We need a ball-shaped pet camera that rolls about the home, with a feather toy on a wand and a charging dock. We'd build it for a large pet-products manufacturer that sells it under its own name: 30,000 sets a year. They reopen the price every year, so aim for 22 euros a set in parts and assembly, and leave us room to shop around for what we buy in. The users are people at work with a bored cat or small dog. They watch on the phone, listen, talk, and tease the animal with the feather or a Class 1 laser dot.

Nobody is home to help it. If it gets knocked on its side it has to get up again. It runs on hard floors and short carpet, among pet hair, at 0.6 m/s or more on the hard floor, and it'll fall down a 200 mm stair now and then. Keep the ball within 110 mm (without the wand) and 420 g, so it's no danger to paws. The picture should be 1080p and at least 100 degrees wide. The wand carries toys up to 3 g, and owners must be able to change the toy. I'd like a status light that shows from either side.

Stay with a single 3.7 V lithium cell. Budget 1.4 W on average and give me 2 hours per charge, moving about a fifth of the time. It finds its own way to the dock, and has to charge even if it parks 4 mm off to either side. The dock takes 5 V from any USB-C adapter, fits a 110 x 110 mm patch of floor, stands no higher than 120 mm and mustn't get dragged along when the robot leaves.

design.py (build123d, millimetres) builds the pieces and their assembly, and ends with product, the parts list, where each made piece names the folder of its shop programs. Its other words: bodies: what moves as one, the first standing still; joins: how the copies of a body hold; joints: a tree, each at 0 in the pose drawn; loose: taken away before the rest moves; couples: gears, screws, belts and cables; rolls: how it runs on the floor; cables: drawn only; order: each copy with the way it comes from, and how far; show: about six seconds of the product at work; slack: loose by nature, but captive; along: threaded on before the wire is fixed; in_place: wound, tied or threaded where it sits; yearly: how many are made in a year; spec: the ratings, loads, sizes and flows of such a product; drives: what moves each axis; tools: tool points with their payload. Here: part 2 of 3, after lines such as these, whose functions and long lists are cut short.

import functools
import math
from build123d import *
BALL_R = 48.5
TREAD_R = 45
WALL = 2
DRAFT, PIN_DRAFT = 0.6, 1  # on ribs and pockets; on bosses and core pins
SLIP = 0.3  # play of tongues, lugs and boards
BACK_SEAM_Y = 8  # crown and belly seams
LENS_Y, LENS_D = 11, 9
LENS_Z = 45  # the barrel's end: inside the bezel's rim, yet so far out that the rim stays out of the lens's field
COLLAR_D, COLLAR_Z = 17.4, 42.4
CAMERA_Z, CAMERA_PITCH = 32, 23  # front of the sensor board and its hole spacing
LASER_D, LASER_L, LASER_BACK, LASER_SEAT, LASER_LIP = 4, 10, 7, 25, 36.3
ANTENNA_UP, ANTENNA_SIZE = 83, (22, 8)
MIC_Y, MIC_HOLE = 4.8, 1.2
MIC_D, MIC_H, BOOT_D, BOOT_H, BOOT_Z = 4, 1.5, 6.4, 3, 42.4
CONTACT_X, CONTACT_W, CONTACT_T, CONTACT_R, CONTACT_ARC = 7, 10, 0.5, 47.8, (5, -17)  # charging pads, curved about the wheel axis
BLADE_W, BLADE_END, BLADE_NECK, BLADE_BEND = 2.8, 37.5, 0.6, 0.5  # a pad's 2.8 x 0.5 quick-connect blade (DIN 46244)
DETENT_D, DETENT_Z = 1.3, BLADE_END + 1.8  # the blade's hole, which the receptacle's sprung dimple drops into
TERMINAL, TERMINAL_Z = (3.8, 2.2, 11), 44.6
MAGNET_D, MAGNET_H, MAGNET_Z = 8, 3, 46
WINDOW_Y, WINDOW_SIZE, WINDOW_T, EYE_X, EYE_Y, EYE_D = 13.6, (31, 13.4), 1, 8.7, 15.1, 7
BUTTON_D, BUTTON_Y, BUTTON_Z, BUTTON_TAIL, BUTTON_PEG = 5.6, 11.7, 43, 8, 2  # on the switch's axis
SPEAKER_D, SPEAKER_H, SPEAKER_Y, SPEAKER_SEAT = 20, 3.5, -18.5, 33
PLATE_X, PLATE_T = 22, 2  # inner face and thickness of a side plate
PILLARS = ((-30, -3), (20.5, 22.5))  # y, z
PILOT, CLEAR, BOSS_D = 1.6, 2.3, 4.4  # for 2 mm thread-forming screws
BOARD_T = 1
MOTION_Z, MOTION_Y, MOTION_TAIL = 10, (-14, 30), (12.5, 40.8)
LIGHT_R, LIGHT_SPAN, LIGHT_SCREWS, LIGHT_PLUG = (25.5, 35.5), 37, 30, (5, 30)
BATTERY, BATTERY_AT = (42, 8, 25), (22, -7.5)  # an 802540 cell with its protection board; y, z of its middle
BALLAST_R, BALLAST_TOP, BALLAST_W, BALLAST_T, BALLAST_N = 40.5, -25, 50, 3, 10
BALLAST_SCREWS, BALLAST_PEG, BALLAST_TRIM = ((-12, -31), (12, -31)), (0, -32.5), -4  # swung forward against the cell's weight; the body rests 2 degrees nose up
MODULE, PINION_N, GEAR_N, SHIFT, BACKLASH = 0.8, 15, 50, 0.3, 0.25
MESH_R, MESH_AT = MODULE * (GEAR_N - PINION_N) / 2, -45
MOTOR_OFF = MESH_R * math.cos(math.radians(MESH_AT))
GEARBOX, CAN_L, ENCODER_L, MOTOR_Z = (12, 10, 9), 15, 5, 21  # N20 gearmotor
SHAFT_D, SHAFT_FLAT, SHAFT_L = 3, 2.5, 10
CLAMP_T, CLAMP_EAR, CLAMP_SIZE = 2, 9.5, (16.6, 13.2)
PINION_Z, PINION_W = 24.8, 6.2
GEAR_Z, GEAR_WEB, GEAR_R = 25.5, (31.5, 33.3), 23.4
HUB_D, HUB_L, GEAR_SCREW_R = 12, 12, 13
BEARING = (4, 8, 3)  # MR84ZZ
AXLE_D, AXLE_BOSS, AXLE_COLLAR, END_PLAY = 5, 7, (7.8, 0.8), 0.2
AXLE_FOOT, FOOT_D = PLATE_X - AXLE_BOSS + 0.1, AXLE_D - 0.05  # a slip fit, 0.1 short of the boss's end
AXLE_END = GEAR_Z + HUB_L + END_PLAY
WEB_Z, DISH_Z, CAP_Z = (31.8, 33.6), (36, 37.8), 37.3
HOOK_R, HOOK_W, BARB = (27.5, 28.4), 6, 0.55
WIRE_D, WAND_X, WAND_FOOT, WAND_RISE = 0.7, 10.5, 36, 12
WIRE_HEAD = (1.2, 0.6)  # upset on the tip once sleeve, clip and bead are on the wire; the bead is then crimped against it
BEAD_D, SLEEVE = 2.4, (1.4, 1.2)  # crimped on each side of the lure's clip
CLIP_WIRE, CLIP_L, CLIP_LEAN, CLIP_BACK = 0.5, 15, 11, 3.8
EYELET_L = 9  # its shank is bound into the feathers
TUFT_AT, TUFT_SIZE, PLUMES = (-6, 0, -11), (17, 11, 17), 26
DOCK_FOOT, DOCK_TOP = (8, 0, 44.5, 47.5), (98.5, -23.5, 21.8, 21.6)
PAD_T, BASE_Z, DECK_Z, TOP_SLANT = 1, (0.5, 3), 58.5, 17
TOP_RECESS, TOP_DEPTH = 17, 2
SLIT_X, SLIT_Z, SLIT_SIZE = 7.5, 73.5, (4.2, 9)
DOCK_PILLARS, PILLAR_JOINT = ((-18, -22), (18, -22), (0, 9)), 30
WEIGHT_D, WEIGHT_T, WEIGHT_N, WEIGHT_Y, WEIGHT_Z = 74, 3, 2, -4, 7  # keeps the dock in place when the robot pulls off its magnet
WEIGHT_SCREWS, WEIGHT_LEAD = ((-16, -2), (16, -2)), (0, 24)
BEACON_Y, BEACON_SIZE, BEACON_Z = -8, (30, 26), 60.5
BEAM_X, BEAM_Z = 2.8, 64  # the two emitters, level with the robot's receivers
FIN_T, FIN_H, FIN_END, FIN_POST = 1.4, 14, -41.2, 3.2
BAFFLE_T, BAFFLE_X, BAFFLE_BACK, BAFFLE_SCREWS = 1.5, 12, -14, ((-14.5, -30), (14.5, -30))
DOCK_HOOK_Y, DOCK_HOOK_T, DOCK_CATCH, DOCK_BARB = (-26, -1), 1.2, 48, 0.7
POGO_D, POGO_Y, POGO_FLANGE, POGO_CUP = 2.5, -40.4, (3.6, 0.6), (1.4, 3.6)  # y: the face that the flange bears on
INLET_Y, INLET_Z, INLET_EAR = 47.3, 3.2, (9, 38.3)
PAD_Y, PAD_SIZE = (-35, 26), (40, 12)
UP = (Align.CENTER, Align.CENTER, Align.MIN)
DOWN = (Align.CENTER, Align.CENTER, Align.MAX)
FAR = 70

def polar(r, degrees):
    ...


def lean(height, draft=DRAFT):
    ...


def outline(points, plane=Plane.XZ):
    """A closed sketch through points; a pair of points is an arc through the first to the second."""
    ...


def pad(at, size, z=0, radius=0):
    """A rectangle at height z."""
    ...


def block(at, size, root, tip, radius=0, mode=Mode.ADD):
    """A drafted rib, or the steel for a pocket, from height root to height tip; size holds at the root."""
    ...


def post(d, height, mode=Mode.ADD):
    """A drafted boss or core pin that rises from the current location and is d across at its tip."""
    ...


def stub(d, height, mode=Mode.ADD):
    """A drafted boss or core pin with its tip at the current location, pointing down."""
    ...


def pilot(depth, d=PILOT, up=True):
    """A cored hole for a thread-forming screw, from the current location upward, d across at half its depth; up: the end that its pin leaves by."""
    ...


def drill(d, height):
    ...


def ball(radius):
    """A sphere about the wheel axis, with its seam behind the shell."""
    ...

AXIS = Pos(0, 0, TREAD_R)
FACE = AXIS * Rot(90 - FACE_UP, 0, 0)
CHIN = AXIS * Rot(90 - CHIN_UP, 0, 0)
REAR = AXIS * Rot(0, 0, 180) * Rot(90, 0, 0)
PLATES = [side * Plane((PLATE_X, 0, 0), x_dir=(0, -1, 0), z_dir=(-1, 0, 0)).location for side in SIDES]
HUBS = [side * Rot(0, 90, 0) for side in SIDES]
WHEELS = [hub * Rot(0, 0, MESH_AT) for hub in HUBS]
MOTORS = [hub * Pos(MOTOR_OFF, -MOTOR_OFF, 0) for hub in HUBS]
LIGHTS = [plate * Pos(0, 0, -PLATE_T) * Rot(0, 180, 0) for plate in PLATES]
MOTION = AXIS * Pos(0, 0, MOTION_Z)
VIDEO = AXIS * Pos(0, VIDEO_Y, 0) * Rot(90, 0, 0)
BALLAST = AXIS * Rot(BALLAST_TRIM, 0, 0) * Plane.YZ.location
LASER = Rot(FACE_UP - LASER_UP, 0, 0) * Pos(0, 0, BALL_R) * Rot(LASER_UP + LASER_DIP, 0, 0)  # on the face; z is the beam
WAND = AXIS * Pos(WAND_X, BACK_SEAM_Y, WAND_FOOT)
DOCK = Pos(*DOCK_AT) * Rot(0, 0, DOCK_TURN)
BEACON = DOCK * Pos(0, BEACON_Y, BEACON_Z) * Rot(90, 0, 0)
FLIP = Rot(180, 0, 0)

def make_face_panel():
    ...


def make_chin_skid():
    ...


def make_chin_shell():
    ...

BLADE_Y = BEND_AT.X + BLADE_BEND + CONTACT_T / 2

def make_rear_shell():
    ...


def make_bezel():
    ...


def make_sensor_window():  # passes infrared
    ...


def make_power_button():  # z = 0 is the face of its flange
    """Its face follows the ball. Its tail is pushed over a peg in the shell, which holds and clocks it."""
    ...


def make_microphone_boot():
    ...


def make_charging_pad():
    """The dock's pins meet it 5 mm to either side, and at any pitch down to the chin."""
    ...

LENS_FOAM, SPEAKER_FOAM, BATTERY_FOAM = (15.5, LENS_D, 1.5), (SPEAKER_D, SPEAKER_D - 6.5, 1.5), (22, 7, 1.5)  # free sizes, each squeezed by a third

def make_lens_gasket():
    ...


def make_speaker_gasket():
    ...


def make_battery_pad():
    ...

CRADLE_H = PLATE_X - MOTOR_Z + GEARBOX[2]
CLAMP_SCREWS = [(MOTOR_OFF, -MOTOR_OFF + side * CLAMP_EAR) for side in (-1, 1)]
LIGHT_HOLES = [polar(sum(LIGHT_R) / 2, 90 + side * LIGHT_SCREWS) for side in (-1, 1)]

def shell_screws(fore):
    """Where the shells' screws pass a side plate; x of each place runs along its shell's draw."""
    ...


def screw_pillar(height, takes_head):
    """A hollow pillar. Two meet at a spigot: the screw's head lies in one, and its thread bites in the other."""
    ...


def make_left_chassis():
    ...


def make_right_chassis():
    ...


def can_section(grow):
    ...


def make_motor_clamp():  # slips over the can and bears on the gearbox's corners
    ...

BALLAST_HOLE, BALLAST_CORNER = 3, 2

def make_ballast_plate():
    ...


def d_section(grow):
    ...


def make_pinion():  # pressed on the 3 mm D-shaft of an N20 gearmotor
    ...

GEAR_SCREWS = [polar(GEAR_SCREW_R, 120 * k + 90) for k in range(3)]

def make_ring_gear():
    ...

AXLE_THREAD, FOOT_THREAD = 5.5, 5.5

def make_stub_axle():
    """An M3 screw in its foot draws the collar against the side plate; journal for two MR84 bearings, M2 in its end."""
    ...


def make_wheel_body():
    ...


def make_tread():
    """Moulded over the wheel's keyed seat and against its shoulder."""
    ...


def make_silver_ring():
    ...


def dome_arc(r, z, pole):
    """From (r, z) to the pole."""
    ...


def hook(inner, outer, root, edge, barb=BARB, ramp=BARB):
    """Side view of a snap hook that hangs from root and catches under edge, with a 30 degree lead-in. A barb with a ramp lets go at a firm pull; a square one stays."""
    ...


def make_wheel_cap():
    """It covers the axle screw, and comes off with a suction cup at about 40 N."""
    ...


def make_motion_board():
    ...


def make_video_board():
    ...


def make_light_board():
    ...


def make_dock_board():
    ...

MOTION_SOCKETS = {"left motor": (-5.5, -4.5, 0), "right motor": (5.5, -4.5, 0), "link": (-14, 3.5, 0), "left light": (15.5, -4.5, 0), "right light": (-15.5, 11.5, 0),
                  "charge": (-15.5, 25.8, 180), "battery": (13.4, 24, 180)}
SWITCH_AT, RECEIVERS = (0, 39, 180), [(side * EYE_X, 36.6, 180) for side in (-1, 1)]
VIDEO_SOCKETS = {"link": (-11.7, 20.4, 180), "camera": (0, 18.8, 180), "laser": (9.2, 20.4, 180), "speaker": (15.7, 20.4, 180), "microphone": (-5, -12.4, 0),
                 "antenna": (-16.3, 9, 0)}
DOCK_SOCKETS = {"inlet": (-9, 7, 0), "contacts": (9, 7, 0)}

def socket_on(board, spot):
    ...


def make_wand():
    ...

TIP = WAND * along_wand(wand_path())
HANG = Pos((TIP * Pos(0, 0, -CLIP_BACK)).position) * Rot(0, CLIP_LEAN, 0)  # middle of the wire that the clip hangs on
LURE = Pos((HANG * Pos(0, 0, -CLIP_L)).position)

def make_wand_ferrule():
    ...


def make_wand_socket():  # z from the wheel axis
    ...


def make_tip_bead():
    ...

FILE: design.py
def wire_link(plane, radius, top, bottom):
    """A closed oval of the clip's wire, between the centres of its two ends."""
    with BuildLine(plane) as loop:
        ThreePointArc((-radius, top), (0, top + radius), (radius, top))
        Line((radius, top), (radius, bottom))
        ThreePointArc((radius, bottom), (0, bottom - radius), (-radius, bottom))
        Line((-radius, bottom), (-radius, top))
    with BuildSketch(Plane(plane.from_local_coords((-radius, top)), z_dir=(0, 0, 1))) as wire:
        Circle(CLIP_WIRE / 2)
    sweep(wire.sketch, path=loop.line)


EYE_R, SNAP_R, SNAP_Z = WIRE_D / 2 + CLIP_WIRE / 2 + 0.2, 0.95, (-7.8, -11.8)


def make_swivel_clip():
    """A fishing swivel: its eye hangs on a wire through the origin; under it are the barrel, and the snap with its clasp."""
    with BuildPart() as clip:
        wire_link(Plane.YZ, EYE_R, -0.06, -1.8)
        revolve(outline([(0, -2.5), (0.45, -2.5), (0.45, -3.2), ((1.05, -4.7), (0.45, -6.2)), (0.45, -7), (0, -7)]), Axis.Z)
        wire_link(Plane.XZ, SNAP_R, *SNAP_Z)
        with Locations((0, 0, -10.2)):
            Box(2 * SNAP_R + 0.8, 0.9, 1.6)
    return clip.part


def make_lure_eyelet():
    """In the clip's frame. It hangs in the snap; its twisted shank ends in a knot, which the binding of the feathers bears on."""
    top = SNAP_Z[1] - SNAP_R + CLIP_WIRE + 0.02 - EYE_R
    with BuildPart() as eyelet:
        wire_link(Plane.YZ, EYE_R, top, top - 0.4)
        add(eyelet_shank(top - 0.3 - EYE_R))
    return eyelet.part


def eyelet_shank(top):
    end = -CLIP_L - EYELET_L
    with BuildPart() as shank:
        revolve(outline([(0, top), (0.45, top), (0.45, end + 1.2), (1, end + 1.2), (1, end), (0, end)]), Axis.Z)
    return shank.part


def plume(root, tip, width, bow, barbs=6, thickness=0.4, roll=0.0):
    """One feather from root to tip: a bowed vane with a ragged edge."""
    run = Vector(tip) - Vector(root)
    flat = Plane(root, x_dir=run, z_dir=run.cross(Vector(0.01, 1, 0).cross(run)).rotate(Axis((0, 0, 0), run), roll))
    notches = [((k + step) / (barbs + 0.3), full) for k in range(barbs) for step, full in ((0.95, 1), (1, 0.6))]
    sides = [[(t * run.length, 4 * bow * t * (1 - t) + way * (0.15 + width / 2 * full * math.sin(math.pi * t**0.8))) for t, full in notches] for way in (1, -1)]
    edge = Wire.make_polygon([(0, 0.3), *sides[0], (run.length, 0), *sides[1][::-1], (0, -0.3)])
    return Solid.extrude(flat.offset(-thickness / 2) * Face(edge), flat.z_dir * thickness)


def spindle(radius, length):
    return outline([(0, -length), ((0.8 * radius, -0.55 * length), (radius, 0)), ((0.8 * radius, 0.55 * length), (0, length))])


@functools.cache
def make_feather_quills():
    knot = (-3.5, -6, -19)
    with BuildPart() as quills:
        add(Solid.revolve(spindle(3, 4.4).face(), 360, Axis.Z).moved(Pos(knot)))
        add([plume(knot, (-12.5, -6.5, -42), 3.2, 0.6, 8, 0.6), plume(knot, (22, -7, -46.5), 3.8, 5, 11, 0.6)])
    return quills.part


@functools.cache
def make_feather_tuft():
    centre, plumes = Vector(TUFT_AT), []
    for k in range(PLUMES):
        z = 1 - (2 * k + 1) / PLUMES
        x, y = polar(math.sqrt(1 - z * z), 137.5 * k + 180)
        reach = Vector(x * TUFT_SIZE[0] * (0.85 if x > 0 else 1.2 - 0.35 * abs(z)), y * TUFT_SIZE[1], z * TUFT_SIZE[2])
        plumes.append(plume(centre + reach * 0.3, centre + reach, 7.5, 1.8 * math.cos(2.4 * k), 4, roll=30 * math.sin(1.7 * k)))
    with BuildPart() as tuft:
        add(Solid.revolve(spindle(7.5, 12).face(), 360, Axis.Z).moved(Pos(centre + Vector(0, 0.5, -1.5))))
        with Locations(Rot(0, CLIP_LEAN, 0)):
            Cone(2.5, 1, 8, align=DOWN)
        add([*plumes, plume(centre + Vector(-3, 0, 3), (-36, 0, -17), 0.9, 5, 6), plume(centre + Vector(3, 0.5, 3), (7.5, 1.5, 5), 7, -1.5, 4)], clean=False)
        add(make_feather_quills(), mode=Mode.SUBTRACT, clean=False)
        with Locations(Rot(0, CLIP_LEAN, 0)):
            add([eyelet_shank(1 - CLIP_L).moved(Pos(0, 0, CLIP_L)), Solid.make_cylinder(2.5, 14)], mode=Mode.SUBTRACT, clean=False)
    return max(tuft.solids(), key=lambda solid: solid.volume)


# ---------------------------------------------------------------- dock

def dock_row(z):
    """y of the middle, half width and half length at that height."""
    t = max(z - DOCK_FOOT[0], 0) / (DOCK_TOP[0] - DOCK_FOOT[0])
    return [a + (b - a) * t for a, b in zip(DOCK_FOOT[1:], DOCK_TOP[1:])]


def dock_ring(z, inset=0.0):
    y, half_w, half_l = dock_row(z)
    with BuildSketch(Plane.XY.offset(z)) as ring:
        with Locations((0, y - 0.05 * inset)):
            Ellipse(half_w - inset, half_l - 1.05 * inset)
    return ring.sketch


def dock_front(z):
    y, _, half_l = dock_row(z)
    return y - half_l


def dock_top(drop, inset):
    with BuildSketch(Plane(Pos(0, DOCK_TOP[1], DOCK_TOP[0]) * Rot(TOP_SLANT, 0, 0)).offset(-drop)) as ring:
        Ellipse(DOCK_TOP[2] - inset, DOCK_TOP[3] / math.cos(math.radians(TOP_SLANT)) - inset)
    return ring.sketch


def dock_cone(inset, low, high):
    with BuildPart() as cone:
        loft([dock_ring(low, inset - 0.1), dock_ring(DOCK_FOOT[0], inset), dock_ring(high, inset)], ruled=True)
    return cone.part


MAGNET_POCKET = (0, dock_front(TREAD_R) + 1.4 + MAGNET_H / 2), (MAGNET_D + 0.6, MAGNET_H + 0.6), TREAD_R - MAGNET_D / 2
HATCH = (0, (POGO_Y + BEACON_Y + 6) / 2), (22, BEACON_Y + 6 - POGO_Y)  # pins and plugs pass the deck here
INLET_BODY = (11, 13, 4.6)
DOCK_HOOKS = [(side, y) for y in DOCK_HOOK_Y for side in (-1, 1)]


def hook_line(y):
    """x of a hook's outer face, which lies along the inside of the cap's rim, and its slope in y."""
    middle, half_w, half_l = dock_row(DECK_Z)
    a, b = half_w - WALL + 0.25, half_l - WALL + 0.15
    x = a * math.sqrt(1 - ((y - middle) / b) ** 2)
    return x, -((a / b) ** 2) * (y - middle) / x


def along_hook(side, y, profile, width, mode=Mode.ADD):
    """A side view, with x counted from the hook's outer face, carried along the rim."""
    x, slope = hook_line(y)
    sketch = outline([(side * (x + out), z) for out, z in profile]).moved(Pos(0, y))
    return extrude(sketch, amount=width / 2 * math.hypot(1, slope), dir=Vector(side * slope, 1, 0).normalized(), both=True, mode=mode)


def upright(inner, outer, low, high):
    return [(inner, low), (outer, low), (outer, high), (inner, high)]


@functools.cache
def make_dock_housing():
    deck = DECK_Z - WALL
    at, size, floor = MAGNET_POCKET
    with BuildPart() as fittings:  # behind the contacts
        block((0, POGO_Y - 5 + lean(DECK_Z - 1 - TREAD_R)), (21, 10), DECK_Z - 1, floor - 1.5)
        for side, y in DOCK_HOOKS:  # the cap's hooks catch under these
            x, slope = hook_line(y)
            with BuildSketch(Plane.XY.offset(DECK_Z - 1)):
                with Locations(Location((side * x, y), -side * math.degrees(math.atan(slope)))):
                    with Locations((side * 4, 0)):
                        Rectangle(8, HOOK_W - 1)
            extrude(amount=DOCK_CATCH + 1 - DECK_Z, taper=DRAFT)
        add(dock_cone(0.6, BASE_Z[1] - 1, DECK_Z + 1), mode=Mode.INTERSECT)
    with BuildPart() as housing:
        add(dock_cone(0, BASE_Z[1], DECK_Z))
        add(dock_cone(WALL, BASE_Z[1], deck), mode=Mode.SUBTRACT)
        add(fittings.part)
        # lip for the cap, and two channels for the board
        with BuildPart():
            loft([dock_ring(DECK_Z - 0.5, WALL + 0.1), dock_ring(DECK_Z + 2, WALL + 0.1)])
            extrude(dock_ring(DECK_Z - 1, WALL + 3.2), amount=4, mode=Mode.SUBTRACT)
            with Locations(*[(0, y, DECK_Z) for y in DOCK_HOOK_Y]):
                Box(2 * FAR, HOOK_W + 3, 6, mode=Mode.SUBTRACT)
            with Locations((0, POGO_Y, DECK_Z)):
                Box(2 * BAFFLE_X + 2, 20, 6, mode=Mode.SUBTRACT)
        for side in (-1, 1):
            block((side * BEACON_SIZE[0] / 2, BEACON_Y - BOARD_T / 2), (3.6, 4.4), DECK_Z, DECK_Z + 12, 0.6)
        block((0, BEACON_Y - BOARD_T / 2), (BEACON_SIZE[0] + 0.6, BOARD_T + 0.45), DECK_Z + 12, BEACON_Z, mode=Mode.SUBTRACT)
        with Locations(*[Pos(x, y, deck) * FLIP for x, y in DOCK_PILLARS]):
            screw_pillar(deck - PILLAR_JOINT, False)
        with Locations(*[(x, y, deck - 4) for x, y in BAFFLE_SCREWS]):
            stub(BOSS_D, 4)
            pilot(4 + WALL)
        block(at, size, DECK_Z, floor, mode=Mode.SUBTRACT)
        for side in (-1, 1):  # cored out over the pins
            block((side * (CONTACT_X + 0.4), POGO_Y - 2.3), (3, 1.8), DECK_Z, TREAD_R + 3, mode=Mode.SUBTRACT)
        extrude(pad(HATCH[0], (HATCH[1][0], HATCH[1][1] - 0.4), deck, 1), amount=WALL, mode=Mode.SUBTRACT)
        for side, y in DOCK_HOOKS:
            along_hook(side, y, upright(-DOCK_HOOK_T - DOCK_BARB - 0.3, 0.1, deck - 1, DECK_Z + 1), HOOK_W + 0.4, Mode.SUBTRACT)
        add(contact_bores(), mode=Mode.SUBTRACT)
        extrude(pad((0, INLET_Y - 3), (INLET_BODY[0] + 0.2, 10), BASE_Z[1]), amount=INLET_Z + INLET_BODY[2] + 0.1 - BASE_Z[1], mode=Mode.SUBTRACT)
    return housing.part


def contact_bores(reach=8):
    with BuildPart() as bores:
        with Locations(*[Pos(side * CONTACT_X, POGO_Y + 0.1, TREAD_R) * Rot(90, 0, 0) for side in (-1, 1)]):
            Cylinder(POGO_D / 2 + 0.08, reach, align=UP)
    return bores.part


@functools.cache
def make_beacon_baffle():
    """Black and opaque to infrared. Its fin lets each beam cross the centre line by 2 degrees; its fork backs the flanges of the two pins."""
    front, foot = POGO_Y + POGO_FLANGE[1], TREAD_R - POGO_FLANGE[0] / 2 - 1
    back, top = BEACON_Y - BOARD_T - 0.4, DECK_Z + BAFFLE_T
    with BuildPart() as baffle:
        with BuildSketch(Plane.XY.offset(DECK_Z)):
            with Locations((0, (front - 0.3 + BAFFLE_BACK) / 2)):
                RectangleRounded(2 * BAFFLE_X, BAFFLE_BACK - front + 0.3, 2)
            with Locations((0, BAFFLE_SCREWS[0][1])):
                SlotCenterToCenter(2 * BAFFLE_SCREWS[1][0], 6)
            with Locations(*BAFFLE_SCREWS):
                Circle(CLEAR / 2, mode=Mode.SUBTRACT)
        extrude(amount=BAFFLE_T)
        block((0, (FIN_END + back) / 2), (FIN_T, back - FIN_END), DECK_Z, top + FIN_H)
        with Locations((0, FIN_END, DECK_Z)):
            Cone(FIN_POST / 2 + lean(BEAM_Z - DECK_Z), FIN_POST / 2 - lean(top + FIN_H - BEAM_Z), BAFFLE_T + FIN_H, align=UP)
        block((0, front + 0.9 - lean(DECK_Z - TREAD_R)), (HATCH[1][0] - SLIP - 1, 1.8), DECK_Z, foot)
        chamfer(baffle.edges().group_by(Axis.Z)[0].sort_by(Axis.Y)[0], 0.6)
        for side in (-1, 1):
            block((side * CONTACT_X, front + 1), (POGO_CUP[0] + 0.6, 4), foot, TREAD_R + POGO_CUP[0] / 2 + 0.3, mode=Mode.SUBTRACT)
    return baffle.part


def slit_plane(depth=0.0):
    y, half_w, half_l = dock_row(SLIT_Z)
    return Plane((SLIT_X, y - half_l * math.sqrt(1 - (SLIT_X / half_w) ** 2) + depth, SLIT_Z), x_dir=(1, 0, 0), z_dir=(0, -1, 0))


def cap_cone(inset, drop):
    with BuildPart() as cone:
        loft([dock_ring(DECK_Z, inset), dock_top(drop, inset)], ruled=True)
    return cone.part


@functools.cache
def make_dock_cap():
    with BuildPart() as fittings:  # a rib holds the board down; four hooks with square barbs
        block((0, BEACON_Y - BOARD_T / 2), (1.7, 8), DOCK_TOP[0] + 5, BEACON_Z + BEACON_SIZE[1] + 0.4)
        for side, y in DOCK_HOOKS:
            along_hook(side, y, hook(-DOCK_HOOK_T - 0.2, 0, DECK_Z + 14, DOCK_CATCH, DOCK_BARB, 0), HOOK_W)
        with BuildPart(mode=Mode.INTERSECT):
            add(cap_cone(1, TOP_DEPTH + 1))
            extrude(dock_ring(DECK_Z, 0.5), amount=-15)
    with BuildPart() as cap:
        loft([dock_ring(DECK_Z), dock_top(1.2, 0)], ruled=True)
        loft([dock_top(1.2, 0), dock_top(0.35, 0.5), dock_top(0, 1.4)], ruled=True)
        loft([dock_top(0, DOCK_TOP[2] - TOP_RECESS - 0.6), dock_top(TOP_DEPTH, DOCK_TOP[2] - TOP_RECESS + 0.9)], mode=Mode.SUBTRACT)
        add(cap_cone(WALL - 0.1, TOP_DEPTH + WALL), mode=Mode.SUBTRACT)
        add(fittings.part)
        with BuildSketch(slit_plane(4)):
            RectangleRounded(SLIT_SIZE[0] + 0.1, SLIT_SIZE[1] + 0.1, 0.5)
        extrude(amount=8, mode=Mode.SUBTRACT)
    return cap.part


@functools.cache
def make_indicator_window():
    with BuildPart() as window:
        extrude(pad((0, 0), SLIT_SIZE, -2.2, 0.5), amount=4)
        split(bisect_by=Plane.XY.rotated((-1.5, 16, 0)), keep=Keep.BOTTOM)  # its face follows the cap
    return window.part


@functools.cache
def make_dock_base():
    low, high = BASE_Z
    with BuildPart() as base:
        loft([dock_ring(low, 0.9), dock_ring(high, 0.3)])
        with BuildPart():  # lip inside the housing
            extrude(dock_ring(high, WALL + 0.15), amount=2)
            extrude(dock_ring(high, WALL + 1.65), amount=2, mode=Mode.SUBTRACT)
            extrude(pad((0, INLET_Y), (INLET_BODY[0] + 0.2, 14), high), amount=2, mode=Mode.SUBTRACT)
        with Locations(*[(x, y, low + PLATE_T) for x, y in DOCK_PILLARS]):
            screw_pillar(PILLAR_JOINT - low - PLATE_T, True)
        ears = [(side * INLET_EAR[0], INLET_EAR[1]) for side in (-1, 1)]
        for spots, top in ((WEIGHT_SCREWS, WEIGHT_Z), (ears, INLET_Z + INLET_BODY[2] - 1.2)):
            with Locations(*[(x, y, high) for x, y in spots]):
                post(BOSS_D + 0.2, top - high)
            with Locations(*[(x, y, low + 0.8) for x, y in spots]):
                drill(PILOT, top)
        with Locations((0, WEIGHT_Y - 22, high)):
            post(3, WEIGHT_Z - high)
        chimney = WEIGHT_Z + WEIGHT_N * WEIGHT_T + 1 - high  # keeps the inlet's lead off the steel
        with Locations((*WEIGHT_LEAD, high)):
            post(WEIGHT_HOLE - 0.8, chimney)
            stub(5, chimney, Mode.SUBTRACT)
        block((0, WEIGHT_LEAD[1] + 3.5), (3, 4), high + chimney, high, mode=Mode.SUBTRACT)
        for y in PAD_Y:
            extrude(pad((0, y), [v + 0.4 for v in PAD_SIZE], low, 5.2), amount=PAD_T - low, mode=Mode.SUBTRACT)
    return base.part


WEIGHT_HOLE = 8.5


@functools.cache
def make_dock_weight():
    with BuildPart() as weight:
        with BuildSketch():
            with Locations((0, WEIGHT_Y)):
                Circle(WEIGHT_D / 2)
            with Locations(*DOCK_PILLARS, WEIGHT_LEAD):
                Circle(WEIGHT_HOLE / 2, mode=Mode.SUBTRACT)
            with Locations(*WEIGHT_SCREWS):
                Circle(BALLAST_HOLE / 2, mode=Mode.SUBTRACT)
        extrude(amount=WEIGHT_T)
    return weight.part


def make_dock_pad():
    with BuildPart() as foot:
        extrude(pad((0, 0), PAD_SIZE, radius=5), amount=PAD_T)
    return foot.part


# ---------------------------------------------------------------- bought parts

@functools.cache
def pan_screw(d, length, head_d, head_h, point):
    with BuildPart() as screw:
        revolve(outline([(0, -length), (0.1 * d if point > 1 else 0.38 * d, -length), (d / 2, point - length), (d / 2, 0), (head_d / 2, 0), (head_d / 2, head_h / 2),
                         ((0.44 * head_d, 0.82 * head_h), (0.33 * head_d, head_h)), (0, head_h)]), Axis.Z)
        with Locations((0, 0, head_h)):
            for size in ((d, 0.25 * d), (0.25 * d, d)):
                Box(*size, head_h / 2, align=DOWN, mode=Mode.SUBTRACT)
    return screw.part


def tapping_screw(d, length):
    return pan_screw(d, length, 1.9 * d, 0.83 * d, 0.8 * d)


def ring(inner, outer, height, bevel=0.0):
    with BuildPart() as part:
        Cylinder(outer / 2, height, align=UP)
        if inner:
            drill(inner, height)
        if bevel:
            chamfer(part.edges().filter_by(GeomType.CIRCLE), bevel)
    return part.part


def make_gearmotor():
    """N20 with a Hall encoder on its tail; z = 0 is the gearbox's face."""
    width, depth, length = GEARBOX
    with BuildPart() as motor:
        for z in (0, -4.5, 1 - length):
            extrude(pad((0, 0), (width, depth), z, 0.4), amount=-1)
        with Locations((4.6, 3.6), (-4.6, -3.6)):
            Cylinder(1, length, align=DOWN)
        with Locations((0, 0), (2.4, -1.6), (-2.4, 1.6)):
            Cylinder(2.9, length, align=DOWN)
        extrude(can_section(0).moved(Pos(0, 0, -length)), amount=-CAN_L)
        with Locations((0, 0, -length - CAN_L)):
            Cylinder(2.5, 1, align=DOWN)
        extrude(can_section(-0.1).moved(Pos(0, 0, -length - CAN_L - 1)), amount=1 - ENCODER_L)
        Cylinder(2, 0.7, align=UP)
        with Locations((0, 0, -3)):
            drill(SHAFT_D + 0.06, 4)
    return motor.part


def make_gearmotor_shaft():
    with BuildPart() as shaft:
        with Locations((0, 0, -3)):
            Cylinder(SHAFT_D / 2, 5, align=UP)
        extrude(d_section(0), amount=SHAFT_L)
    return shaft.part


CAMERA_SHOULDER = COLLAR_Z - 1


def make_camera():
    """Sensor board, holder and M8 x 0.5 lens, in the face's frame."""
    with BuildPart() as camera:
        extrude(pad((0, 0), (CAMERA_PITCH + 5, 16), CAMERA_Z, 2), amount=-1)
        extrude(pad((0, 0), (13, 13), CAMERA_Z, 1), amount=4)
        revolve(outline([(0, CAMERA_Z), (5.2, CAMERA_Z), (5.2, CAMERA_SHOULDER - 1.5), (7, CAMERA_SHOULDER - 1.5), (7, CAMERA_SHOULDER), (LENS_D / 2, CAMERA_SHOULDER),
                         (LENS_D / 2, LENS_Z), (LENS_D / 2 - 0.8, LENS_Z), (2.2, LENS_Z - 0.6), (2.2, LENS_Z - 1.4), (0, LENS_Z - 1.4)]), Axis.Z)
        with Locations(*[(side * CAMERA_PITCH / 2, 0, CAMERA_Z - 1) for side in (-1, 1)]):
            drill(2.2, 1)
    return camera.part


def make_lens_glass():
    with BuildPart() as glass:
        revolve(outline([(0, LENS_Z - 1.4), (2.2, LENS_Z - 1.4), (2.2, LENS_Z - 0.7), dome_arc(2.2, LENS_Z - 0.7, LENS_Z - 0.1)]), Axis.Z)
    return glass.part


def make_laser():
    with BuildPart() as laser:
        Cylinder(LASER_D / 2, LASER_L, align=DOWN)
        Cylinder(1, 2, mode=Mode.SUBTRACT)
    return laser.part


def make_antenna():
    with BuildPart() as antenna:
        with Locations((0, 0, 40)):
            Box(*ANTENNA_SIZE, 10, align=UP)
        add(ball(BALL_R - WALL), mode=Mode.INTERSECT)
        add(ball(BALL_R - WALL - 0.3), mode=Mode.SUBTRACT)
    return antenna.part


def make_speaker():
    with BuildPart() as speaker:
        revolve(outline([(0, -SPEAKER_H), (5.5, -SPEAKER_H), (5.5, -2.6), (SPEAKER_D / 2, -2), (SPEAKER_D / 2, 0), (7, 0), (3, -0.9), (0, -0.4)]), Axis.Z)
    return speaker.part


def make_battery():
    with BuildPart() as battery:
        Box(*BATTERY)
        fillet(battery.edges().filter_by(Axis.X), 2)
    return battery.part


def side_socket(width, depth, height, plug):
    """A side-entry header with its keyed plug in it; the mouth opens toward -y."""
    back, front = depth
    with BuildPart() as socket:
        with Locations((0, (back - front) / 2)):
            Box(width, back + front, height, align=UP)
        with Locations((0, -front - plug / 2, 0.15 * height)):
            Box(width - 0.8, plug, 0.75 * height, align=UP)
    return socket.part


SH_DEPTH, SH_H, PLUG_L = (1.7, 2.6), 2.9, 2  # JST SH
PH_DEPTH, PH_H = (3.2, 4.4), 5.5  # JST PH
FPC_DEPTH, FPC_H = (1.2, 3.4), 2  # Hirose FH12
TOP_SOCKET_H = 6.3


def top_socket(width):
    """A top-entry header with its keyed plug in it."""
    with BuildPart() as socket:
        Box(width, 2.9, TOP_SOCKET_H - PLUG_L, align=UP)
        Box(width - 0.8, 2.3, TOP_SOCKET_H, align=UP)
    return socket.part


def make_pad_terminal():
    """A crimped 2.8 mm receptacle; z = 0 is its mouth."""
    width, height, length = TERMINAL
    with BuildPart() as terminal:
        extrude(pad((0, 0), (width, height), 0, 0.8), amount=BLADE_END - TERMINAL_Z - 0.6)
        Cylinder(height / 2 - 0.2, length, align=DOWN)
        Box(BLADE_W + 0.1, CONTACT_T - 0.02, TERMINAL_Z - BLADE_END + 0.2, align=DOWN, mode=Mode.SUBTRACT)
        with Locations((0, -CONTACT_T / 2, DETENT_Z - TERMINAL_Z)):
            Cylinder(DETENT_D / 2 - 0.05, 0.6, rotation=(90, 0, 0))
    return terminal.part


def make_antenna_socket():
    with BuildPart() as socket:
        Box(2.6, 2.6, 0.4, align=UP)
        Cylinder(1.1, 2.3, align=UP)
        with Locations((0, 1.6, 1.1)):
            Box(1.4, 3.2, 1.2, align=UP)
    return socket.part


def make_power_switch():
    with BuildPart() as switch:
        Box(3.5, 2.9, 1.35, align=UP)
        with Locations((0, -1.8, 0.2)):
            Box(1.7, 0.7, 1, align=UP)
    return switch.part


def make_infrared_receiver():
    with BuildPart() as receiver:
        Box(5, 2.8, 7, align=UP)
        with Locations((0, -1.4, EYE_Y - MOTION_Z - BOARD_T)):
            Sphere(2)
    return receiver.part


def make_contact_pin():
    """A sprung pin with a solder cup; z = 0 is the front of its flange."""
    (flange, t), (cup, length) = POGO_FLANGE, POGO_CUP
    with BuildPart() as pin:
        revolve(outline([(0, -t - length), (cup / 2, -t - length), (cup / 2, -t), (flange / 2, -t), (flange / 2, 0), (POGO_D / 2, 0), (POGO_D / 2, 5),
                         (POGO_D / 2 - 0.3, 5.3), (0.8, 5.3), (0.8, 7.5), dome_arc(0.8, 7.5, 8.2)]), Axis.Z)
    return pin.part


def make_inlet():
    """Two-wire panel socket with the USB-C mouth, 8.34 x 2.56; y = 0 is its face."""
    width, length, height = INLET_BODY
    with BuildPart() as inlet:
        with Locations((0, -length / 2)):
            Box(width, length, height, align=UP)
        with BuildSketch(Plane.XY.offset(height)):
            with Locations((0, INLET_EAR[1] - INLET_Y)):
                SlotCenterToCenter(2 * INLET_EAR[0], 5)
                with Locations((-INLET_EAR[0], 0), (INLET_EAR[0], 0)):
                    Circle(1.1, mode=Mode.SUBTRACT)
        extrude(amount=-1.2)
        with BuildSketch(Plane.XZ):
            with Locations((0, height / 2)):
                SlotOverall(8.34, 2.56)
                Rectangle(6.7, 0.7, mode=Mode.SUBTRACT)
        extrude(amount=6.2, mode=Mode.SUBTRACT)
    return inlet.part


def make_bearing_outer():
    """Outer ring, balls and shields of an MR84ZZ."""
    bore, outside, width = BEARING
    with BuildPart() as outer:
        revolve(outline([(2.7, 0.3), (3.4, 0.3), (3.4, 0), (outside / 2, 0), (outside / 2, width), (3.4, width), (3.4, width - 0.3), (2.7, width - 0.3)]), Axis.Z)
    return outer.part


# ---------------------------------------------------------------- wiring

def way(frame, at, direction):
    return ["body", list((frame * Pos(at)).position), list(((frame * Pos(direction)).position - frame.position).normalized())]


def plug(board, spot, depth=SH_DEPTH[1] + PLUG_L, height=SH_H, shift=0):
    """A lead's end, on its way into a plug."""
    return way(socket_on(board, spot), (shift, -depth, height / 2), (0, 1, 0))


def top_plug(board, spot):
    return way(socket_on(board, spot), (0, 0, TOP_SOCKET_H), (0, 0, -1))


def lead(d, colours, *points, frame=AXIS, body="body"):
    """One core of each colour, side by side along the frame's x, or along its y where the lead itself runs along x."""
    through, cores = [p if p[0] == "body" else way(frame, *p) for p in points], colours.split()

    def beside(at, direction, shift):
        along = Vector(direction)
        across = Plane(frame).y_dir if abs(Plane(frame).x_dir.dot(along)) > 0.9 else Plane(frame).x_dir
        return [body, list(Vector(at) + (across - along * across.dot(along)).normalized() * shift), direction]

    return [{"d": d, "finish": f"{colour} plastic", "through": [beside(at, direction, (k - (len(cores) - 1) / 2) * (d + 0.05)) for _, at, direction in through]}
            for k, colour in enumerate(cores)]


def reverse(point):
    return [point[0], point[1], [-v for v in point[2]]]


X, Y, Z, NX, NY, NZ = (1, 0, 0), (0, 1, 0), (0, 0, 1), (-1, 0, 0), (0, -1, 0), (0, 0, -1)
BEARING_Z = (GEAR_Z, GEAR_Z + HUB_L - BEARING[2])
FORE = (-1, 1)  # left, right
PINS = [DOCK * Pos(side * CONTACT_X, POGO_Y, TREAD_R) * Rot(90, 0, 0) for side in (-1, 1)]
TERMINALS = [REAR * Pos(side * CONTACT_X, BLADE_Y, TERMINAL_Z) for side in (-1, 1)]
LINING = (BATTERY[0] - BATTERY_FOAM[1]) / 2  # x of the pads on the cell's broad faces

if __name__ == "__main__":
    gearmotor, shaft, pinion, clamp, axle = make_gearmotor(), make_gearmotor_shaft(), make_pinion(), make_motor_clamp(), make_stub_axle()
    gear, wheel, tread, silver_ring, cap = make_ring_gear(), make_wheel_body(), make_tread(), make_silver_ring(), make_wheel_cap()
    bearing_inner, bearing_outer, washer = ring(BEARING[0], 5.2, BEARING[2]), make_bearing_outer(), ring(2.2, 5, 0.3)
    short_screw, screw, ballast_screw, axle_screw = tapping_screw(2, 6), tapping_screw(2, 8), tapping_screw(2.5, 38), pan_screw(2, 5, 4, 1.6, 0.24)
    foot_screw, foot_washer, terminal = pan_screw(3, 5, 5.6, 2.4, 0.3), ring(3.2, 7, 0.5), make_pad_terminal()
    weight, weight_screw = make_dock_weight(), tapping_screw(2, 10)
    ballast, battery_pad, light_board, contact = make_ballast_plate(), make_battery_pad(), make_light_board(), make_charging_pad()
    socket_2, top_socket_2, top_socket_6 = side_socket(4, SH_DEPTH, SH_H, PLUG_L), top_socket(4), top_socket(8)
    magnet, pin, dock_pad, receiver = ring(0, MAGNET_D, MAGNET_H, 0.15), make_contact_pin(), make_dock_pad(), make_infrared_receiver()
    assembly = Compound(children=[
        PLATES[1] * make_right_chassis(),  # Right chassis-1
        PLATES[0] * make_left_chassis(),  # Left chassis-1
        FACE * make_face_panel(),  # Face panel-1
        CHIN * make_chin_shell(),  # Chin shell-1
        REAR * make_rear_shell(),  # Rear shell-1
        *[PLATES[0] * Pos(-y, z, PLATE_X - 3.6) * FLIP * screw for y, z in PILLARS],  # Body screw
        *[plate * at * Pos(0, 0, -PLATE_T) * FLIP * short_screw for plate, fore in zip(PLATES, FORE) for at in shell_screws(fore)],  # Shell screw
        *[BALLAST * Pos(0, 0, (k - BALLAST_N / 2) * BALLAST_T) * ballast for k in range(BALLAST_N)],  # Ballast plate
        *[BALLAST * Pos(*at, BALLAST_N * BALLAST_T / 2) * ballast_screw for at in BALLAST_SCREWS],  # Ballast screw
        FACE * make_bezel(),  # Bezel-1

        FACE * Pos(0, LENS_Y, CAMERA_SHOULDER) * make_lens_gasket(),  # Lens gasket-1
        FACE * Pos(0, LENS_Y) * make_camera(),  # Camera-1
        FACE * Pos(0, LENS_Y) * make_lens_glass(),  # Lens glass-1
        *[FACE * Pos(side * CAMERA_PITCH / 2, LENS_Y, CAMERA_Z - 1) * FLIP * short_screw for side in (-1, 1)],  # Camera screw
        FACE * LASER * Pos(0, 0, -LASER_BACK) * make_laser(),  # Laser-1
        AXIS * Rot(90 - ANTENNA_UP, 0, 0) * make_antenna(),  # Antenna-1
        CHIN * make_chin_skid(),  # Chin skid-1
        CHIN * Pos(0, MIC_Y, BOOT_Z) * make_microphone_boot(),  # Microphone boot-1
        CHIN * Pos(0, MIC_Y, BOOT_Z + 0.3) * ring(0, MIC_D, MIC_H),  # Microphone-1
        REAR * Pos(0, SPEAKER_Y, SPEAKER_SEAT - SPEAKER_FOAM[2]) * make_speaker_gasket(),  # Speaker gasket-1
        REAR * Pos(0, SPEAKER_Y, SPEAKER_SEAT - 2 / 3 * SPEAKER_FOAM[2]) * make_speaker(),  # Speaker-1
        REAR * make_sensor_window(),  # Sensor window-1
        REAR * Pos(0, BUTTON_Y, BUTTON_Z) * make_power_button(),  # Power button-1
        *[REAR * Pos(side * CONTACT_X, 0) * contact for side in (-1, 1)],  # Charging pad
        *[place * terminal for place in TERMINALS],  # Pad terminal
        REAR * Pos(0, 0, MAGNET_Z - MAGNET_H) * magnet,  # Magnet-1
        AXIS * Pos(0, *BATTERY_AT) * make_battery(),  # Battery-1
        *[plate * Pos(fore * BATTERY_AT[0], BATTERY_AT[1]) * Rot(0, 0, 90) * battery_pad for plate, fore in zip(PLATES, FORE)],  # Battery pad
        *[AXIS * Pos(x, BATTERY_AT[0] + side * BATTERY[1] / 2, BATTERY_AT[1]) * Rot(-side * 90, 0, 90) * battery_pad
          for x in (-LINING, LINING) for side in (-1, 1)],  # Battery pad
        MOTION * make_motion_board(),  # Motion board-1
        *[socket_on(MOTION, MOTION_SOCKETS[name]) * top_socket_6 for name in ("left motor", "right motor")],  # Six pin top plug
        socket_on(MOTION, MOTION_SOCKETS["link"]) * top_socket(7),  # Five pin top plug-1
        socket_on(MOTION, MOTION_SOCKETS["charge"]) * socket_2,  # Two pin plug
        socket_on(MOTION, MOTION_SOCKETS["battery"]) * side_socket(9.9, PH_DEPTH, PH_H, PLUG_L),  # Battery plug-1
        socket_on(MOTION, SWITCH_AT) * make_power_switch(),  # Power switch-1
        *[socket_on(MOTION, spot) * receiver for spot in RECEIVERS],  # Infrared receiver
        VIDEO * make_video_board(),  # Video board-1
        socket_on(VIDEO, VIDEO_SOCKETS["link"]) * side_socket(7, SH_DEPTH, SH_H, PLUG_L),  # Five pin plug-1
        socket_on(VIDEO, VIDEO_SOCKETS["laser"]) * socket_2,  # Two pin plug
        socket_on(VIDEO, VIDEO_SOCKETS["speaker"]) * side_socket(5, SH_DEPTH, SH_H, PLUG_L),  # Three pin plug-1
        socket_on(VIDEO, VIDEO_SOCKETS["camera"]) * side_socket(9.1, FPC_DEPTH, FPC_H, 1),  # Ribbon socket-1
        socket_on(VIDEO, VIDEO_SOCKETS["antenna"]) * make_antenna_socket(),  # Antenna plug-1
        *[place * light_board for place in LIGHTS],  # Light board
        *[plate * Pos(*LIGHT_PLUG, -PLATE_T) * top_socket_2 for plate in PLATES],  # Light plug
        *[socket_on(MOTION, MOTION_SOCKETS[name]) * top_socket_2 for name in ("left light", "right light")],  # Light plug
        socket_on(VIDEO, VIDEO_SOCKETS["microphone"]) * top_socket_2,  # Microphone plug-1
        *[place * Pos(*at, BOARD_T) * short_screw for place in LIGHTS for at in LIGHT_HOLES],  # Board screw
        *[place * Pos(0, 0, MOTOR_Z) * gearmotor for place in MOTORS],  # Gearmotor
        *[place * Pos(0, 0, MOTOR_Z) * Rot(0, 0, MESH_AT) * shaft for place in MOTORS],  # Gearmotor shaft
        *[place * Pos(0, 0, PINION_Z) * Rot(0, 0, MESH_AT) * pinion for place in MOTORS],  # Pinion
        *[place * Pos(0, 0, PLATE_X - CRADLE_H - CLAMP_T) * clamp for place in MOTORS],  # Motor clamp
        *[plate * Pos(*at, CRADLE_H + CLAMP_T) * screw for plate in PLATES for at in CLAMP_SCREWS],  # Clamp screw
        *[hub * axle for hub in HUBS],  # Stub axle
        *[plate * Pos(0, 0, AXLE_BOSS) * foot_washer for plate in PLATES],  # Foot washer
        *[plate * Pos(0, 0, AXLE_BOSS + 0.5) * foot_screw for plate in PLATES],  # Foot screw
        *[hub * Pos(0, 0, z) * bearing_inner for hub in HUBS for z in BEARING_Z],  # Bearing inner
        *[hub * Pos(0, 0, z) * bearing_outer for hub in HUBS for z in BEARING_Z],  # Bearing outer
        *[hub * Pos(0, 0, AXLE_END) * washer for hub in HUBS],  # Axle washer
        *[hub * Pos(0, 0, AXLE_END + 0.3) * axle_screw for hub in HUBS],  # Axle screw
        *[place * gear for place in WHEELS],  # Ring gear
        *[place * wheel for place in WHEELS],  # Wheel body
        *[place * Pos(*at, DISH_Z[1]) * short_screw for place in WHEELS for at in GEAR_SCREWS],  # Gear screw
        *[place * tread for place in WHEELS],  # Tread
        *[place * silver_ring for place in WHEELS],  # Silver ring
        *[place * cap for place in WHEELS],  # Wheel cap
        AXIS * Pos(WAND_X, BACK_SEAM_Y) * make_wand_socket(),  # Wand socket-1
        WAND * make_wand_ferrule(),  # Wand ferrule-1
        WAND * make_wand(),  # Wand-1
        TIP * Pos(0, 0, -WIRE_HEAD[1] - math.sqrt(BEAD_D**2 - WIRE_D**2) / 2) * make_tip_bead(),  # Tip bead-1
        TIP * Pos(0, 0, -CLIP_BACK - 0.45 - SLEEVE[1]) * ring(WIRE_D, *SLEEVE),  # Stop sleeve-1
        HANG * make_swivel_clip(),  # Swivel clip-1
        HANG * make_lure_eyelet(),  # Lure eyelet-1
        LURE * make_feather_tuft(),  # Feather tuft-1
        LURE * make_feather_quills(),  # Feather quills-1
        DOCK * make_dock_housing(),  # Dock housing-1
        DOCK * make_dock_cap(),  # Dock cap-1
        DOCK * slit_plane().location * make_indicator_window(),  # Indicator window-1
        DOCK * make_dock_base(),  # Dock base-1
        *[DOCK * Pos(0, 0, WEIGHT_Z + k * WEIGHT_T) * weight for k in range(WEIGHT_N)],  # Dock weight
        *[DOCK * Pos(*at, WEIGHT_Z + WEIGHT_N * WEIGHT_T) * weight_screw for at in WEIGHT_SCREWS],  # Weight screw
        *[DOCK * Pos(*at, PILLAR_JOINT - 3.6) * FLIP * screw for at in DOCK_PILLARS],  # Dock screw
        *[DOCK * Pos(0, y) * dock_pad for y in PAD_Y],  # Dock pad
        DOCK * Pos(0, INLET_Y, INLET_Z) * make_inlet(),  # Power inlet-1
        *[DOCK * Pos(side * INLET_EAR[0], INLET_EAR[1], INLET_Z + INLET_BODY[2]) * short_screw for side in (-1, 1)],  # Inlet screw
        *[place * pin for place in PINS],  # Contact pin
        DOCK * Pos(0, MAGNET_POCKET[0][1] + MAGNET_H / 2, TREAD_R) * Rot(90, 0, 0) * magnet,  # Dock magnet-1
        DOCK * make_beacon_baffle(),  # Beacon baffle-1
        *[DOCK * Pos(*at, DECK_Z + BAFFLE_T) * short_screw for at in BAFFLE_SCREWS],  # Baffle screw
        BEACON * make_dock_board(),  # Dock board-1
        *[socket_on(BEACON, spot) * socket_2 for spot in DOCK_SOCKETS.values()],  # Two pin plug
    ])


def copies(name, *numbers):
    return [f"{name}-{n}" for n in numbers]


def made(name, material, finish, **more):
    return {name: {"folder": name.lower().replace(" ", "_"), "material": material, "finish": finish, **more}}


def bought(name, what, finish, grams, **more):
    return {name: {"bought": what, "finish": finish, "grams": grams, **more}}


def put(names, frame, direction, travel):
    return {"put": names if isinstance(names, list) else [names], "from": way(frame, (0, 0, 0), direction)[2], "travel": travel}


def wheel_copies(n):
    return [f"Ring gear-{n}", f"Wheel body-{n}", f"Tread-{n}", f"Silver ring-{n}", f"Wheel cap-{n}", *copies("Bearing outer", 2 * n - 1, 2 * n),
            *copies("Gear screw", 3 * n - 2, 3 * n - 1, 3 * n)]


def half_steps(n, chassis):
    hub = HUBS[n - 1]
    return [{"put": [chassis]}, put(f"Stub axle-{n}", hub, Z, 12),
            {"group": f"foot screw {n}", "steps": [{"put": [f"Foot screw-{n}"]}, put(f"Foot washer-{n}", hub, Z, 8)]}, put(f"@foot screw {n}", hub, NZ, 30),
            put([f"Gearmotor-{n}", f"Gearmotor shaft-{n}"], hub, NZ, 50), put(f"Motor clamp-{n}", hub, NZ, 30),
            put(copies("Clamp screw", 2 * n - 1, 2 * n), hub, NZ, 30), put(f"Pinion-{n}", hub, Z, 15),
            {"group": f"light {n}", "steps": [{"put": [f"Light board-{n}"]}, put(f"Light plug-{n}", hub, NZ, 10)]}, put(f"@light {n}", hub, Z, 15),
            put(copies("Board screw", 2 * n - 1, 2 * n), hub, Z, 15), put(f"Battery pad-{n}", hub, NZ, 25)]


def wheel_steps(n):
    hub = HUBS[n - 1]
    return [{"group": f"tyre {n}", "steps": [{"put": [f"Wheel body-{n}"]}, put(f"Tread-{n}", hub, NZ, 10)]},
            {"group": f"wheel {n}", "steps": [
                {"put": [f"Ring gear-{n}"]}, put([f"Bearing inner-{2 * n - 1}", f"Bearing outer-{2 * n - 1}"], hub, NZ, 10),
                put([f"Bearing inner-{2 * n}", f"Bearing outer-{2 * n}"], hub, Z, 10), put(f"@tyre {n}", hub, Z, 25),
                put(copies("Gear screw", 3 * n - 2, 3 * n - 1, 3 * n), hub, Z, 12)]},
            put(f"@wheel {n}", hub, Z, 25),
            {"group": f"axle screw {n}", "steps": [{"put": [f"Axle screw-{n}"]}, put(f"Axle washer-{n}", hub, NZ, 8)]}, put(f"@axle screw {n}", hub, Z, 12),
            put(f"Silver ring-{n}", hub, Z, 12), put(f"Wheel cap-{n}", hub, Z, 15)]


def shell_steps(name, frame, *screws):
    """A shell's leads are plugged while it stands off; then it closes along its draw and is screwed through both side plates."""
    return [put(f"@{name}", frame, Z, 45), put(copies("Shell screw", *screws), AXIS, X, 10), put(copies("Shell screw", *(n + 4 for n in screws)), AXIS, NX, 10)]


WHITE, BLACK = "#f4f4f2 plastic", "#141414 plastic"
MOTOR = "N20 geared motor 3.7 V, 30:1, 520 rpm, 0.7 A stalled, with Hall encoder"
FEATHERS = "feather lure, marabou with two hackles, bound to a wire eyelet"
MOTION_PLUGS = [*copies("Six pin top plug", 1, 2), "Five pin top plug-1", *copies("Light plug", 3, 4), "Two pin plug-1", "Battery plug-1", "Power switch-1",
                *copies("Infrared receiver", 1, 2)]
VIDEO_PLUGS = ["Five pin plug-1", "Two pin plug-2", "Three pin plug-1", "Microphone plug-1", "Ribbon socket-1", "Antenna plug-1"]
DOCK_PLUGS, CELL_PADS = copies("Two pin plug", 3, 4), copies("Battery pad", 3, 4, 5, 6)
PAIR, MOTOR_CORES = "red black", "red orange yellow green black white"
DOCK_COPIES = [*(f"{name}-1" for name in ("Dock housing", "Dock cap", "Indicator window", "Dock base", "Dock magnet", "Power inlet", "Dock board", "Beacon baffle")), *DOCK_PLUGS,
               *(f"{name}-{n}" for name in ("Weight screw", "Dock screw", "Dock pad", "Inlet screw", "Contact pin", "Dock weight", "Baffle screw") for n in (1, 2)), "Dock screw-3"]

product = {
    "name": "Rolling pet camera robot with feather wand and charging dock",
    "yearly": 30000,
    "pieces": {
        # The sensor window, dock cap and indicator window are smoked, not opaque: they pass infrared and the indicator's light
        **made("Right chassis", "ABS", "#3c3c3e plastic"), **made("Left chassis", "ABS", "#3c3c3e plastic"),
        **made("Face panel", "ABS", WHITE), **made("Chin shell", "ABS", WHITE), **made("Rear shell", "ABS", WHITE),
        **made("Bezel", "PC", BLACK), **made("Sensor window", "PC", BLACK), **made("Power button", "silicone", "light grey rubber"),
        **made("Microphone boot", "silicone", "black rubber"), **made("Wand socket", "TPE", "white rubber"),
        **made("Lens gasket", "foam", "black foam"), **made("Speaker gasket", "foam", "black foam"), **made("Battery pad", "foam", "black foam"),
        **made("Charging pad", "brass C260", "gold"), **made("Ballast plate", "steel DC01", "zinc steel"),
        **made("Motor clamp", "ABS", "#3c3c3e plastic"), **made("Pinion", "PA6", "#e6dcc0 plastic"), **made("Ring gear", "acetal (POM)", "#ecebe4 plastic"),
        **made("Stub axle", "free-cutting steel 11SMnPb30", "steel",
               threads=[{"male": False, "d": 2, "pitch": 0.4, "from": [0, 0, AXLE_END], "to": [0, 0, AXLE_END - AXLE_THREAD]},
                        {"male": False, "d": 3, "pitch": 0.5, "from": [0, 0, AXLE_FOOT], "to": [0, 0, AXLE_FOOT + FOOT_THREAD]}]),
        **made("Wheel body", "ABS", WHITE), **made("Tread", "TPE", "#ececec rubber"), **made("Wheel cap", "ABS", WHITE),
        **made("Silver ring", "PC", "chrome"),  # a translucent mirror lacquer that looks like chrome
        **made("Motion board", "FR4", "green"), **made("Video board", "FR4", "green"), **made("Light board", "FR4", "white"), **made("Dock board", "FR4", "green"),
        **made("Wand", "stainless spring steel 301", "stainless steel", flexible=True, set=True), **made("Wand ferrule", "brass C260", "nickel"),
        **made("Dock housing", "ABS", WHITE), **made("Dock cap", "PC", "#3e3d3c plastic"), **made("Indicator window", "PC", BLACK), **made("Dock base", "ABS", BLACK),
        **made("Dock weight", "steel DC01", "zinc steel"), **made("Dock pad", "rubber EPDM", "black rubber"), **made("Beacon baffle", "ABS", BLACK),
        **bought("Gearmotor", MOTOR, "steel", 11), **bought("Gearmotor shaft", MOTOR, "steel", 0.7),
        **bought("Bearing inner", "ball bearing MR84ZZ 4x8x3", "steel", 0.2), **bought("Bearing outer", "ball bearing MR84ZZ 4x8x3", "steel", 0.4),
        **bought("Battery", "lithium-polymer battery 802540, 3.7 V 800 mAh, with protection circuit and thermistor", "aluminium", 17),
        **bought("Camera", "camera module 2 MP 1080p, M8 lens 118 degrees, 3.3 V", BLACK, 4.5),
        **bought("Lens glass", "camera module 2 MP 1080p, M8 lens 118 degrees, 3.3 V", "#1c2238 plastic", 0.1),
        **bought("Laser", "laser module 4 x 10, 650 nm, Class 1, 3 V 20 mA", "blackened steel", 0.7), **bought("Antenna", "flexible antenna 2.4 GHz, self-adhesive", BLACK, 0.4),
        **bought("Microphone", "electret microphone 4 x 1.5, 2 V", "aluminium", 0.1), **bought("Speaker", "speaker 20 mm, 8 ohm 0.8 W", "steel", 2.6),
        **bought("Two pin plug", "JST SH 2-way side-entry header with its keyed plug", "#efe9d8 plastic", 0.1),
        **bought("Three pin plug", "JST SH 3-way side-entry header with its keyed plug", "#efe9d8 plastic", 0.1),
        **bought("Five pin plug", "JST SH 5-way side-entry header with its keyed plug", "#efe9d8 plastic", 0.2),
        **bought("Five pin top plug", "JST SH 5-way top-entry header with its keyed plug", "#efe9d8 plastic", 0.2),
        **bought("Six pin top plug", "JST SH 6-way top-entry header with its keyed plug", "#efe9d8 plastic", 0.2),
        **bought("Light plug", "JST SH 2-way top-entry header with its keyed plug", "#efe9d8 plastic", 0.1),
        **bought("Microphone plug", "JST SH 2-way top-entry header with its keyed plug", "#efe9d8 plastic", 0.1),
        **bought("Pad terminal", "crimp receptacle 2.8 x 0.5, DIN 46247", "tin", 0.25),
        **bought("Chin skid", "self-adhesive PTFE glide pad, 0.5 mm, etched and coated with adhesive by its maker", WHITE, 0.1, material="PTFE"),
        **bought("Battery plug", "JST PH 3-way side-entry header with its keyed plug, 2 A", "#efe9d8 plastic", 0.6),
        **bought("Ribbon socket", "Hirose FH12 12-way ribbon connector", "#5a4632 plastic", 0.2), **bought("Antenna plug", "U.FL coaxial connector with its plug", "gold", 0.1),
        **bought("Power switch", "side-push tactile switch EVQP7A, 3.5 x 2.9", "steel", 0.04), **bought("Infrared receiver", "infrared receiver TSOP38G36, 3.3 V", BLACK, 0.25),
        **bought("Tip bead", "crimp bead 2.4 mm", "blackened steel", 0.05), **bought("Stop sleeve", "crimp tube 1.4 x 1.2", "nickel", 0.01),
        **bought("Swivel clip", "fishing snap swivel, 13 mm", "nickel", 0.1),
        **bought("Feather tuft", FEATHERS, "#e4e6ee felt", 1), **bought("Feather quills", FEATHERS, "#a9783f felt", 0.2), **bought("Lure eyelet", FEATHERS, "nickel", 0.1),
        **bought("Contact pin", "spring contact pin 2.5 mm with solder cup, 0.2 N at 1.4 mm of stroke, 5 V 1 A", "gold", 0.3),
        **bought("Power inlet", "USB-C panel socket with 5k1 CC resistors, two wires, 5 V 2 A", BLACK, 2),
        **{name: {"bought": "MAGNET 8x3"} for name in ("Magnet", "Dock magnet")},  # north out in the robot, south out in the dock: 1.9 N against the pins' 0.4
        **{name: {"bought": "TAPPING 2x6"} for name in ("Camera screw", "Board screw", "Gear screw", "Inlet screw", "Shell screw", "Baffle screw")},
        **{name: {"bought": "TAPPING 2x8"} for name in ("Body screw", "Clamp screw", "Dock screw")},
        "Ballast screw": {"bought": "TAPPING 2.5x38"}, "Weight screw": {"bought": "TAPPING 2x10"}, "Axle washer": {"bought": "ISO7089 M2"},
        "Foot washer": {"bought": "ISO7089 M3"},
        "Axle screw": {"bought": "ISO7045 M2x5"}, "Foot screw": {"bought": "ISO7045 M3x5"},  # both bought with a thread-locking patch
    },
    "bodies": {"body": ["Right chassis-1"], "left wheel": wheel_copies(1), "right wheel": wheel_copies(2),
               "left pinion": ["Pinion-1", "Gearmotor shaft-1"], "right pinion": ["Pinion-2", "Gearmotor shaft-2"],
               "lure": ["Swivel clip-1", "Lure eyelet-1", "Feather tuft-1", "Feather quills-1"], "dock": DOCK_COPIES},
    "joins": [
        *([name, "Face panel-1", "glue"] for name in ("Bezel-1", "Laser-1", "Antenna-1")),
        ["Lens glass-1", "Camera-1", "glue"], ["Microphone boot-1", "Chin shell-1", "press"], ["Microphone-1", "Microphone boot-1", "press"],
        ["Chin skid-1", "Chin shell-1", "glue"], ["Power button-1", "Rear shell-1", "press"], *([name, "Battery-1", "glue"] for name in CELL_PADS),
        *([name, "Rear shell-1", "glue"] for name in ("Sensor window-1", "Speaker gasket-1", "Speaker-1", "Magnet-1", *copies("Charging pad", 1, 2))),
        *([name, "Motion board-1", "solder"] for name in MOTION_PLUGS), *([name, "Video board-1", "solder"] for name in VIDEO_PLUGS),
        *([name, "Dock board-1", "solder"] for name in DOCK_PLUGS),
        *(join for n, chassis in ((1, "Left chassis-1"), (2, "Right chassis-1")) for join in (
            [f"Pad terminal-{n}", f"Charging pad-{n}", "snap"], [f"Battery pad-{n}", chassis, "glue"], [f"Light plug-{n}", f"Light board-{n}", "solder"],
            [f"Pinion-{n}", f"Gearmotor shaft-{n}", "press"], [f"Bearing outer-{2 * n - 1}", f"Ring gear-{n}", "press"], [f"Bearing outer-{2 * n}", f"Ring gear-{n}", "press"],
            [f"Tread-{n}", f"Wheel body-{n}", "overmould"], [f"Wheel cap-{n}", f"Wheel body-{n}", "snap"],
            [f"Dock pad-{n}", "Dock base-1", "glue"])),
        *([name, "Wand-1", "crimp"] for name in ("Wand ferrule-1", "Stop sleeve-1", "Tip bead-1")),
        ["Wand ferrule-1", "Wand socket-1", "press"], ["Lure eyelet-1", "Swivel clip-1", "linked"],
        ["Feather tuft-1", "Lure eyelet-1", "tie"], ["Feather quills-1", "Feather tuft-1", "tie"],
        ["Dock cap-1", "Dock housing-1", "snap"], ["Indicator window-1", "Dock cap-1", "glue"], ["Dock magnet-1", "Dock housing-1", "glue"]],
    "joints": [
        *({"name": f"{side} wheel", "type": "hinge", "on": "body", "moves": f"{side} wheel", "at": list((hub * Pos(0, 0, GEAR_Z + HUB_L / 2)).position), "axis": X}
          for side, hub in zip(("left", "right"), HUBS)),
        *({"name": f"{side} pinion", "type": "hinge", "on": "body", "moves": f"{side} pinion", "at": list((motor * Pos(0, 0, MOTOR_Z)).position), "axis": X}
          for side, motor in zip(("left", "right"), MOTORS)),
        {"name": "lure", "type": "ball", "on": "body", "moves": "lure", "at": list(HANG.position), "axis": way(TIP, (0, 0, 0), Z)[2], "slack": True},
        {"name": "dock", "type": "slide", "on": "body", "moves": "dock", "at": list(DOCK.position), "axis": Y, "range": [0, 300], "loose": True}],
    "couples": [{"follows": f"{side} pinion", "drive": f"{side} wheel", "ratio": GEAR_N / PINION_N, "between": [f"Pinion-{n}", f"Ring gear-{n}"]}
                for n, side in ((1, "left"), (2, "right"))],
    # The gearmotor runs free at 520 rpm and gives 0.0067 N m in service, 0.02 stalled; the 50:15 stage passes nine tenths.
    "drives": [{"joint": f"{side} wheel", "by": [f"Gearmotor-{n}", f"Gearmotor shaft-{n}"], "rated": 0.02, "peak": 0.06, "speed": 930, "brake": False}
               for n, side in ((1, "left"), (2, "right"))],
    "tools": [{"on": "Wand-1", "at": list(HANG.position), "payload_kg": 0.003}],
    "rolls": {"along": NY, "wheels": [["left wheel", "Tread-1"], ["right wheel", "Tread-2"]]},
    # Rails, with their peak currents
    #   5 V, 0.8 A: USB-C inlet > dock board (resettable fuse, beacons) > contact pins > charging pads, plus on the robot's left > blocking diodes on the motion board.
    #   VBAT 3.7 V, 1.4 A stalled: battery (protection, thermistor) > battery plug > 2 A fuse > two DRV8837. The TP4056 charges it with 0.28 A.
    #   VSYS 3.7 V, 0.55 A: the battery, or 4.6 V from the dock past the charger > on/off transistor > light boards, 3.3 V regulator, and by the link the video board.
    #   3.3 V, 0.05 A on the motion board: controller, inertial sensor, encoders, infrared receivers, the bridges' logic.
    #   3.3 V 0.2 A, 1.8 V 0.1 A and 0.8 V 0.5 A on the video board: processor, flash, Wi-Fi, camera, laser.
    #   Means: video board streaming 0.29 A, motion board 0.03, and motors, lights and laser 0.28 for a fifth of the time: 0.38 A, or 2.1 h (1.3 h of unbroken play).
    #   Switched off, as it is shipped, the cell gives about 0.02 mA.
    # Loads
    #   Each motor, 0.7 A stalled: one DRV8837 bridge (1.8 A), by its six-wire lead, which also brings its encoder to a timer input.
    #   Light boards, 30 mA each (58 docked): a low-side switch, two wires. Speaker: PAM8302. Laser, 3 V: a low-side switch and a series resistor. Microphone and camera ribbon: the processor.
    #   No brake. The power button is the stop: through the STM6601, and without the controller, it pulls the bridges' SLEEP low at once and cuts VSYS after 2 s.
    #   The controller puts the bridges to sleep when an encoder shows a jam or the link is lost; if it hangs, its watchdog resets it and a resistor does so.
    # The shells' leads are 50 mm long or more and lie in loops, so that each can be plugged with its shell 40 mm off.
    "cables": [
        *lead(0.55, MOTOR_CORES, ((-5.5, -MOTOR_OFF, -4), Z), ((-5.5, -11.3, 8), Z), ((-5.5, -11.3, 19), Z), ((-5.5, -7.9, 22.4), Y), top_plug(MOTION, MOTION_SOCKETS["left motor"])),
        *lead(0.55, MOTOR_CORES, ((5.5, MOTOR_OFF, -4), Z), ((5.5, 4.5, 2), NY), ((5.5, -6, 2), NY), ((5.5, -11.3, 8), Z), ((5.5, -11.3, 19), Z), ((5.5, -7.9, 22.4), Y),
              top_plug(MOTION, MOTION_SOCKETS["right motor"])),
        *lead(0.7, "red yellow green blue black", reverse(plug(VIDEO, VIDEO_SOCKETS["link"])), ((-11.7, -16.5, 29.5), Y), ((-13.2, -3, 26), (0, 1, -0.6)),
              top_plug(MOTION, MOTION_SOCKETS["link"])),
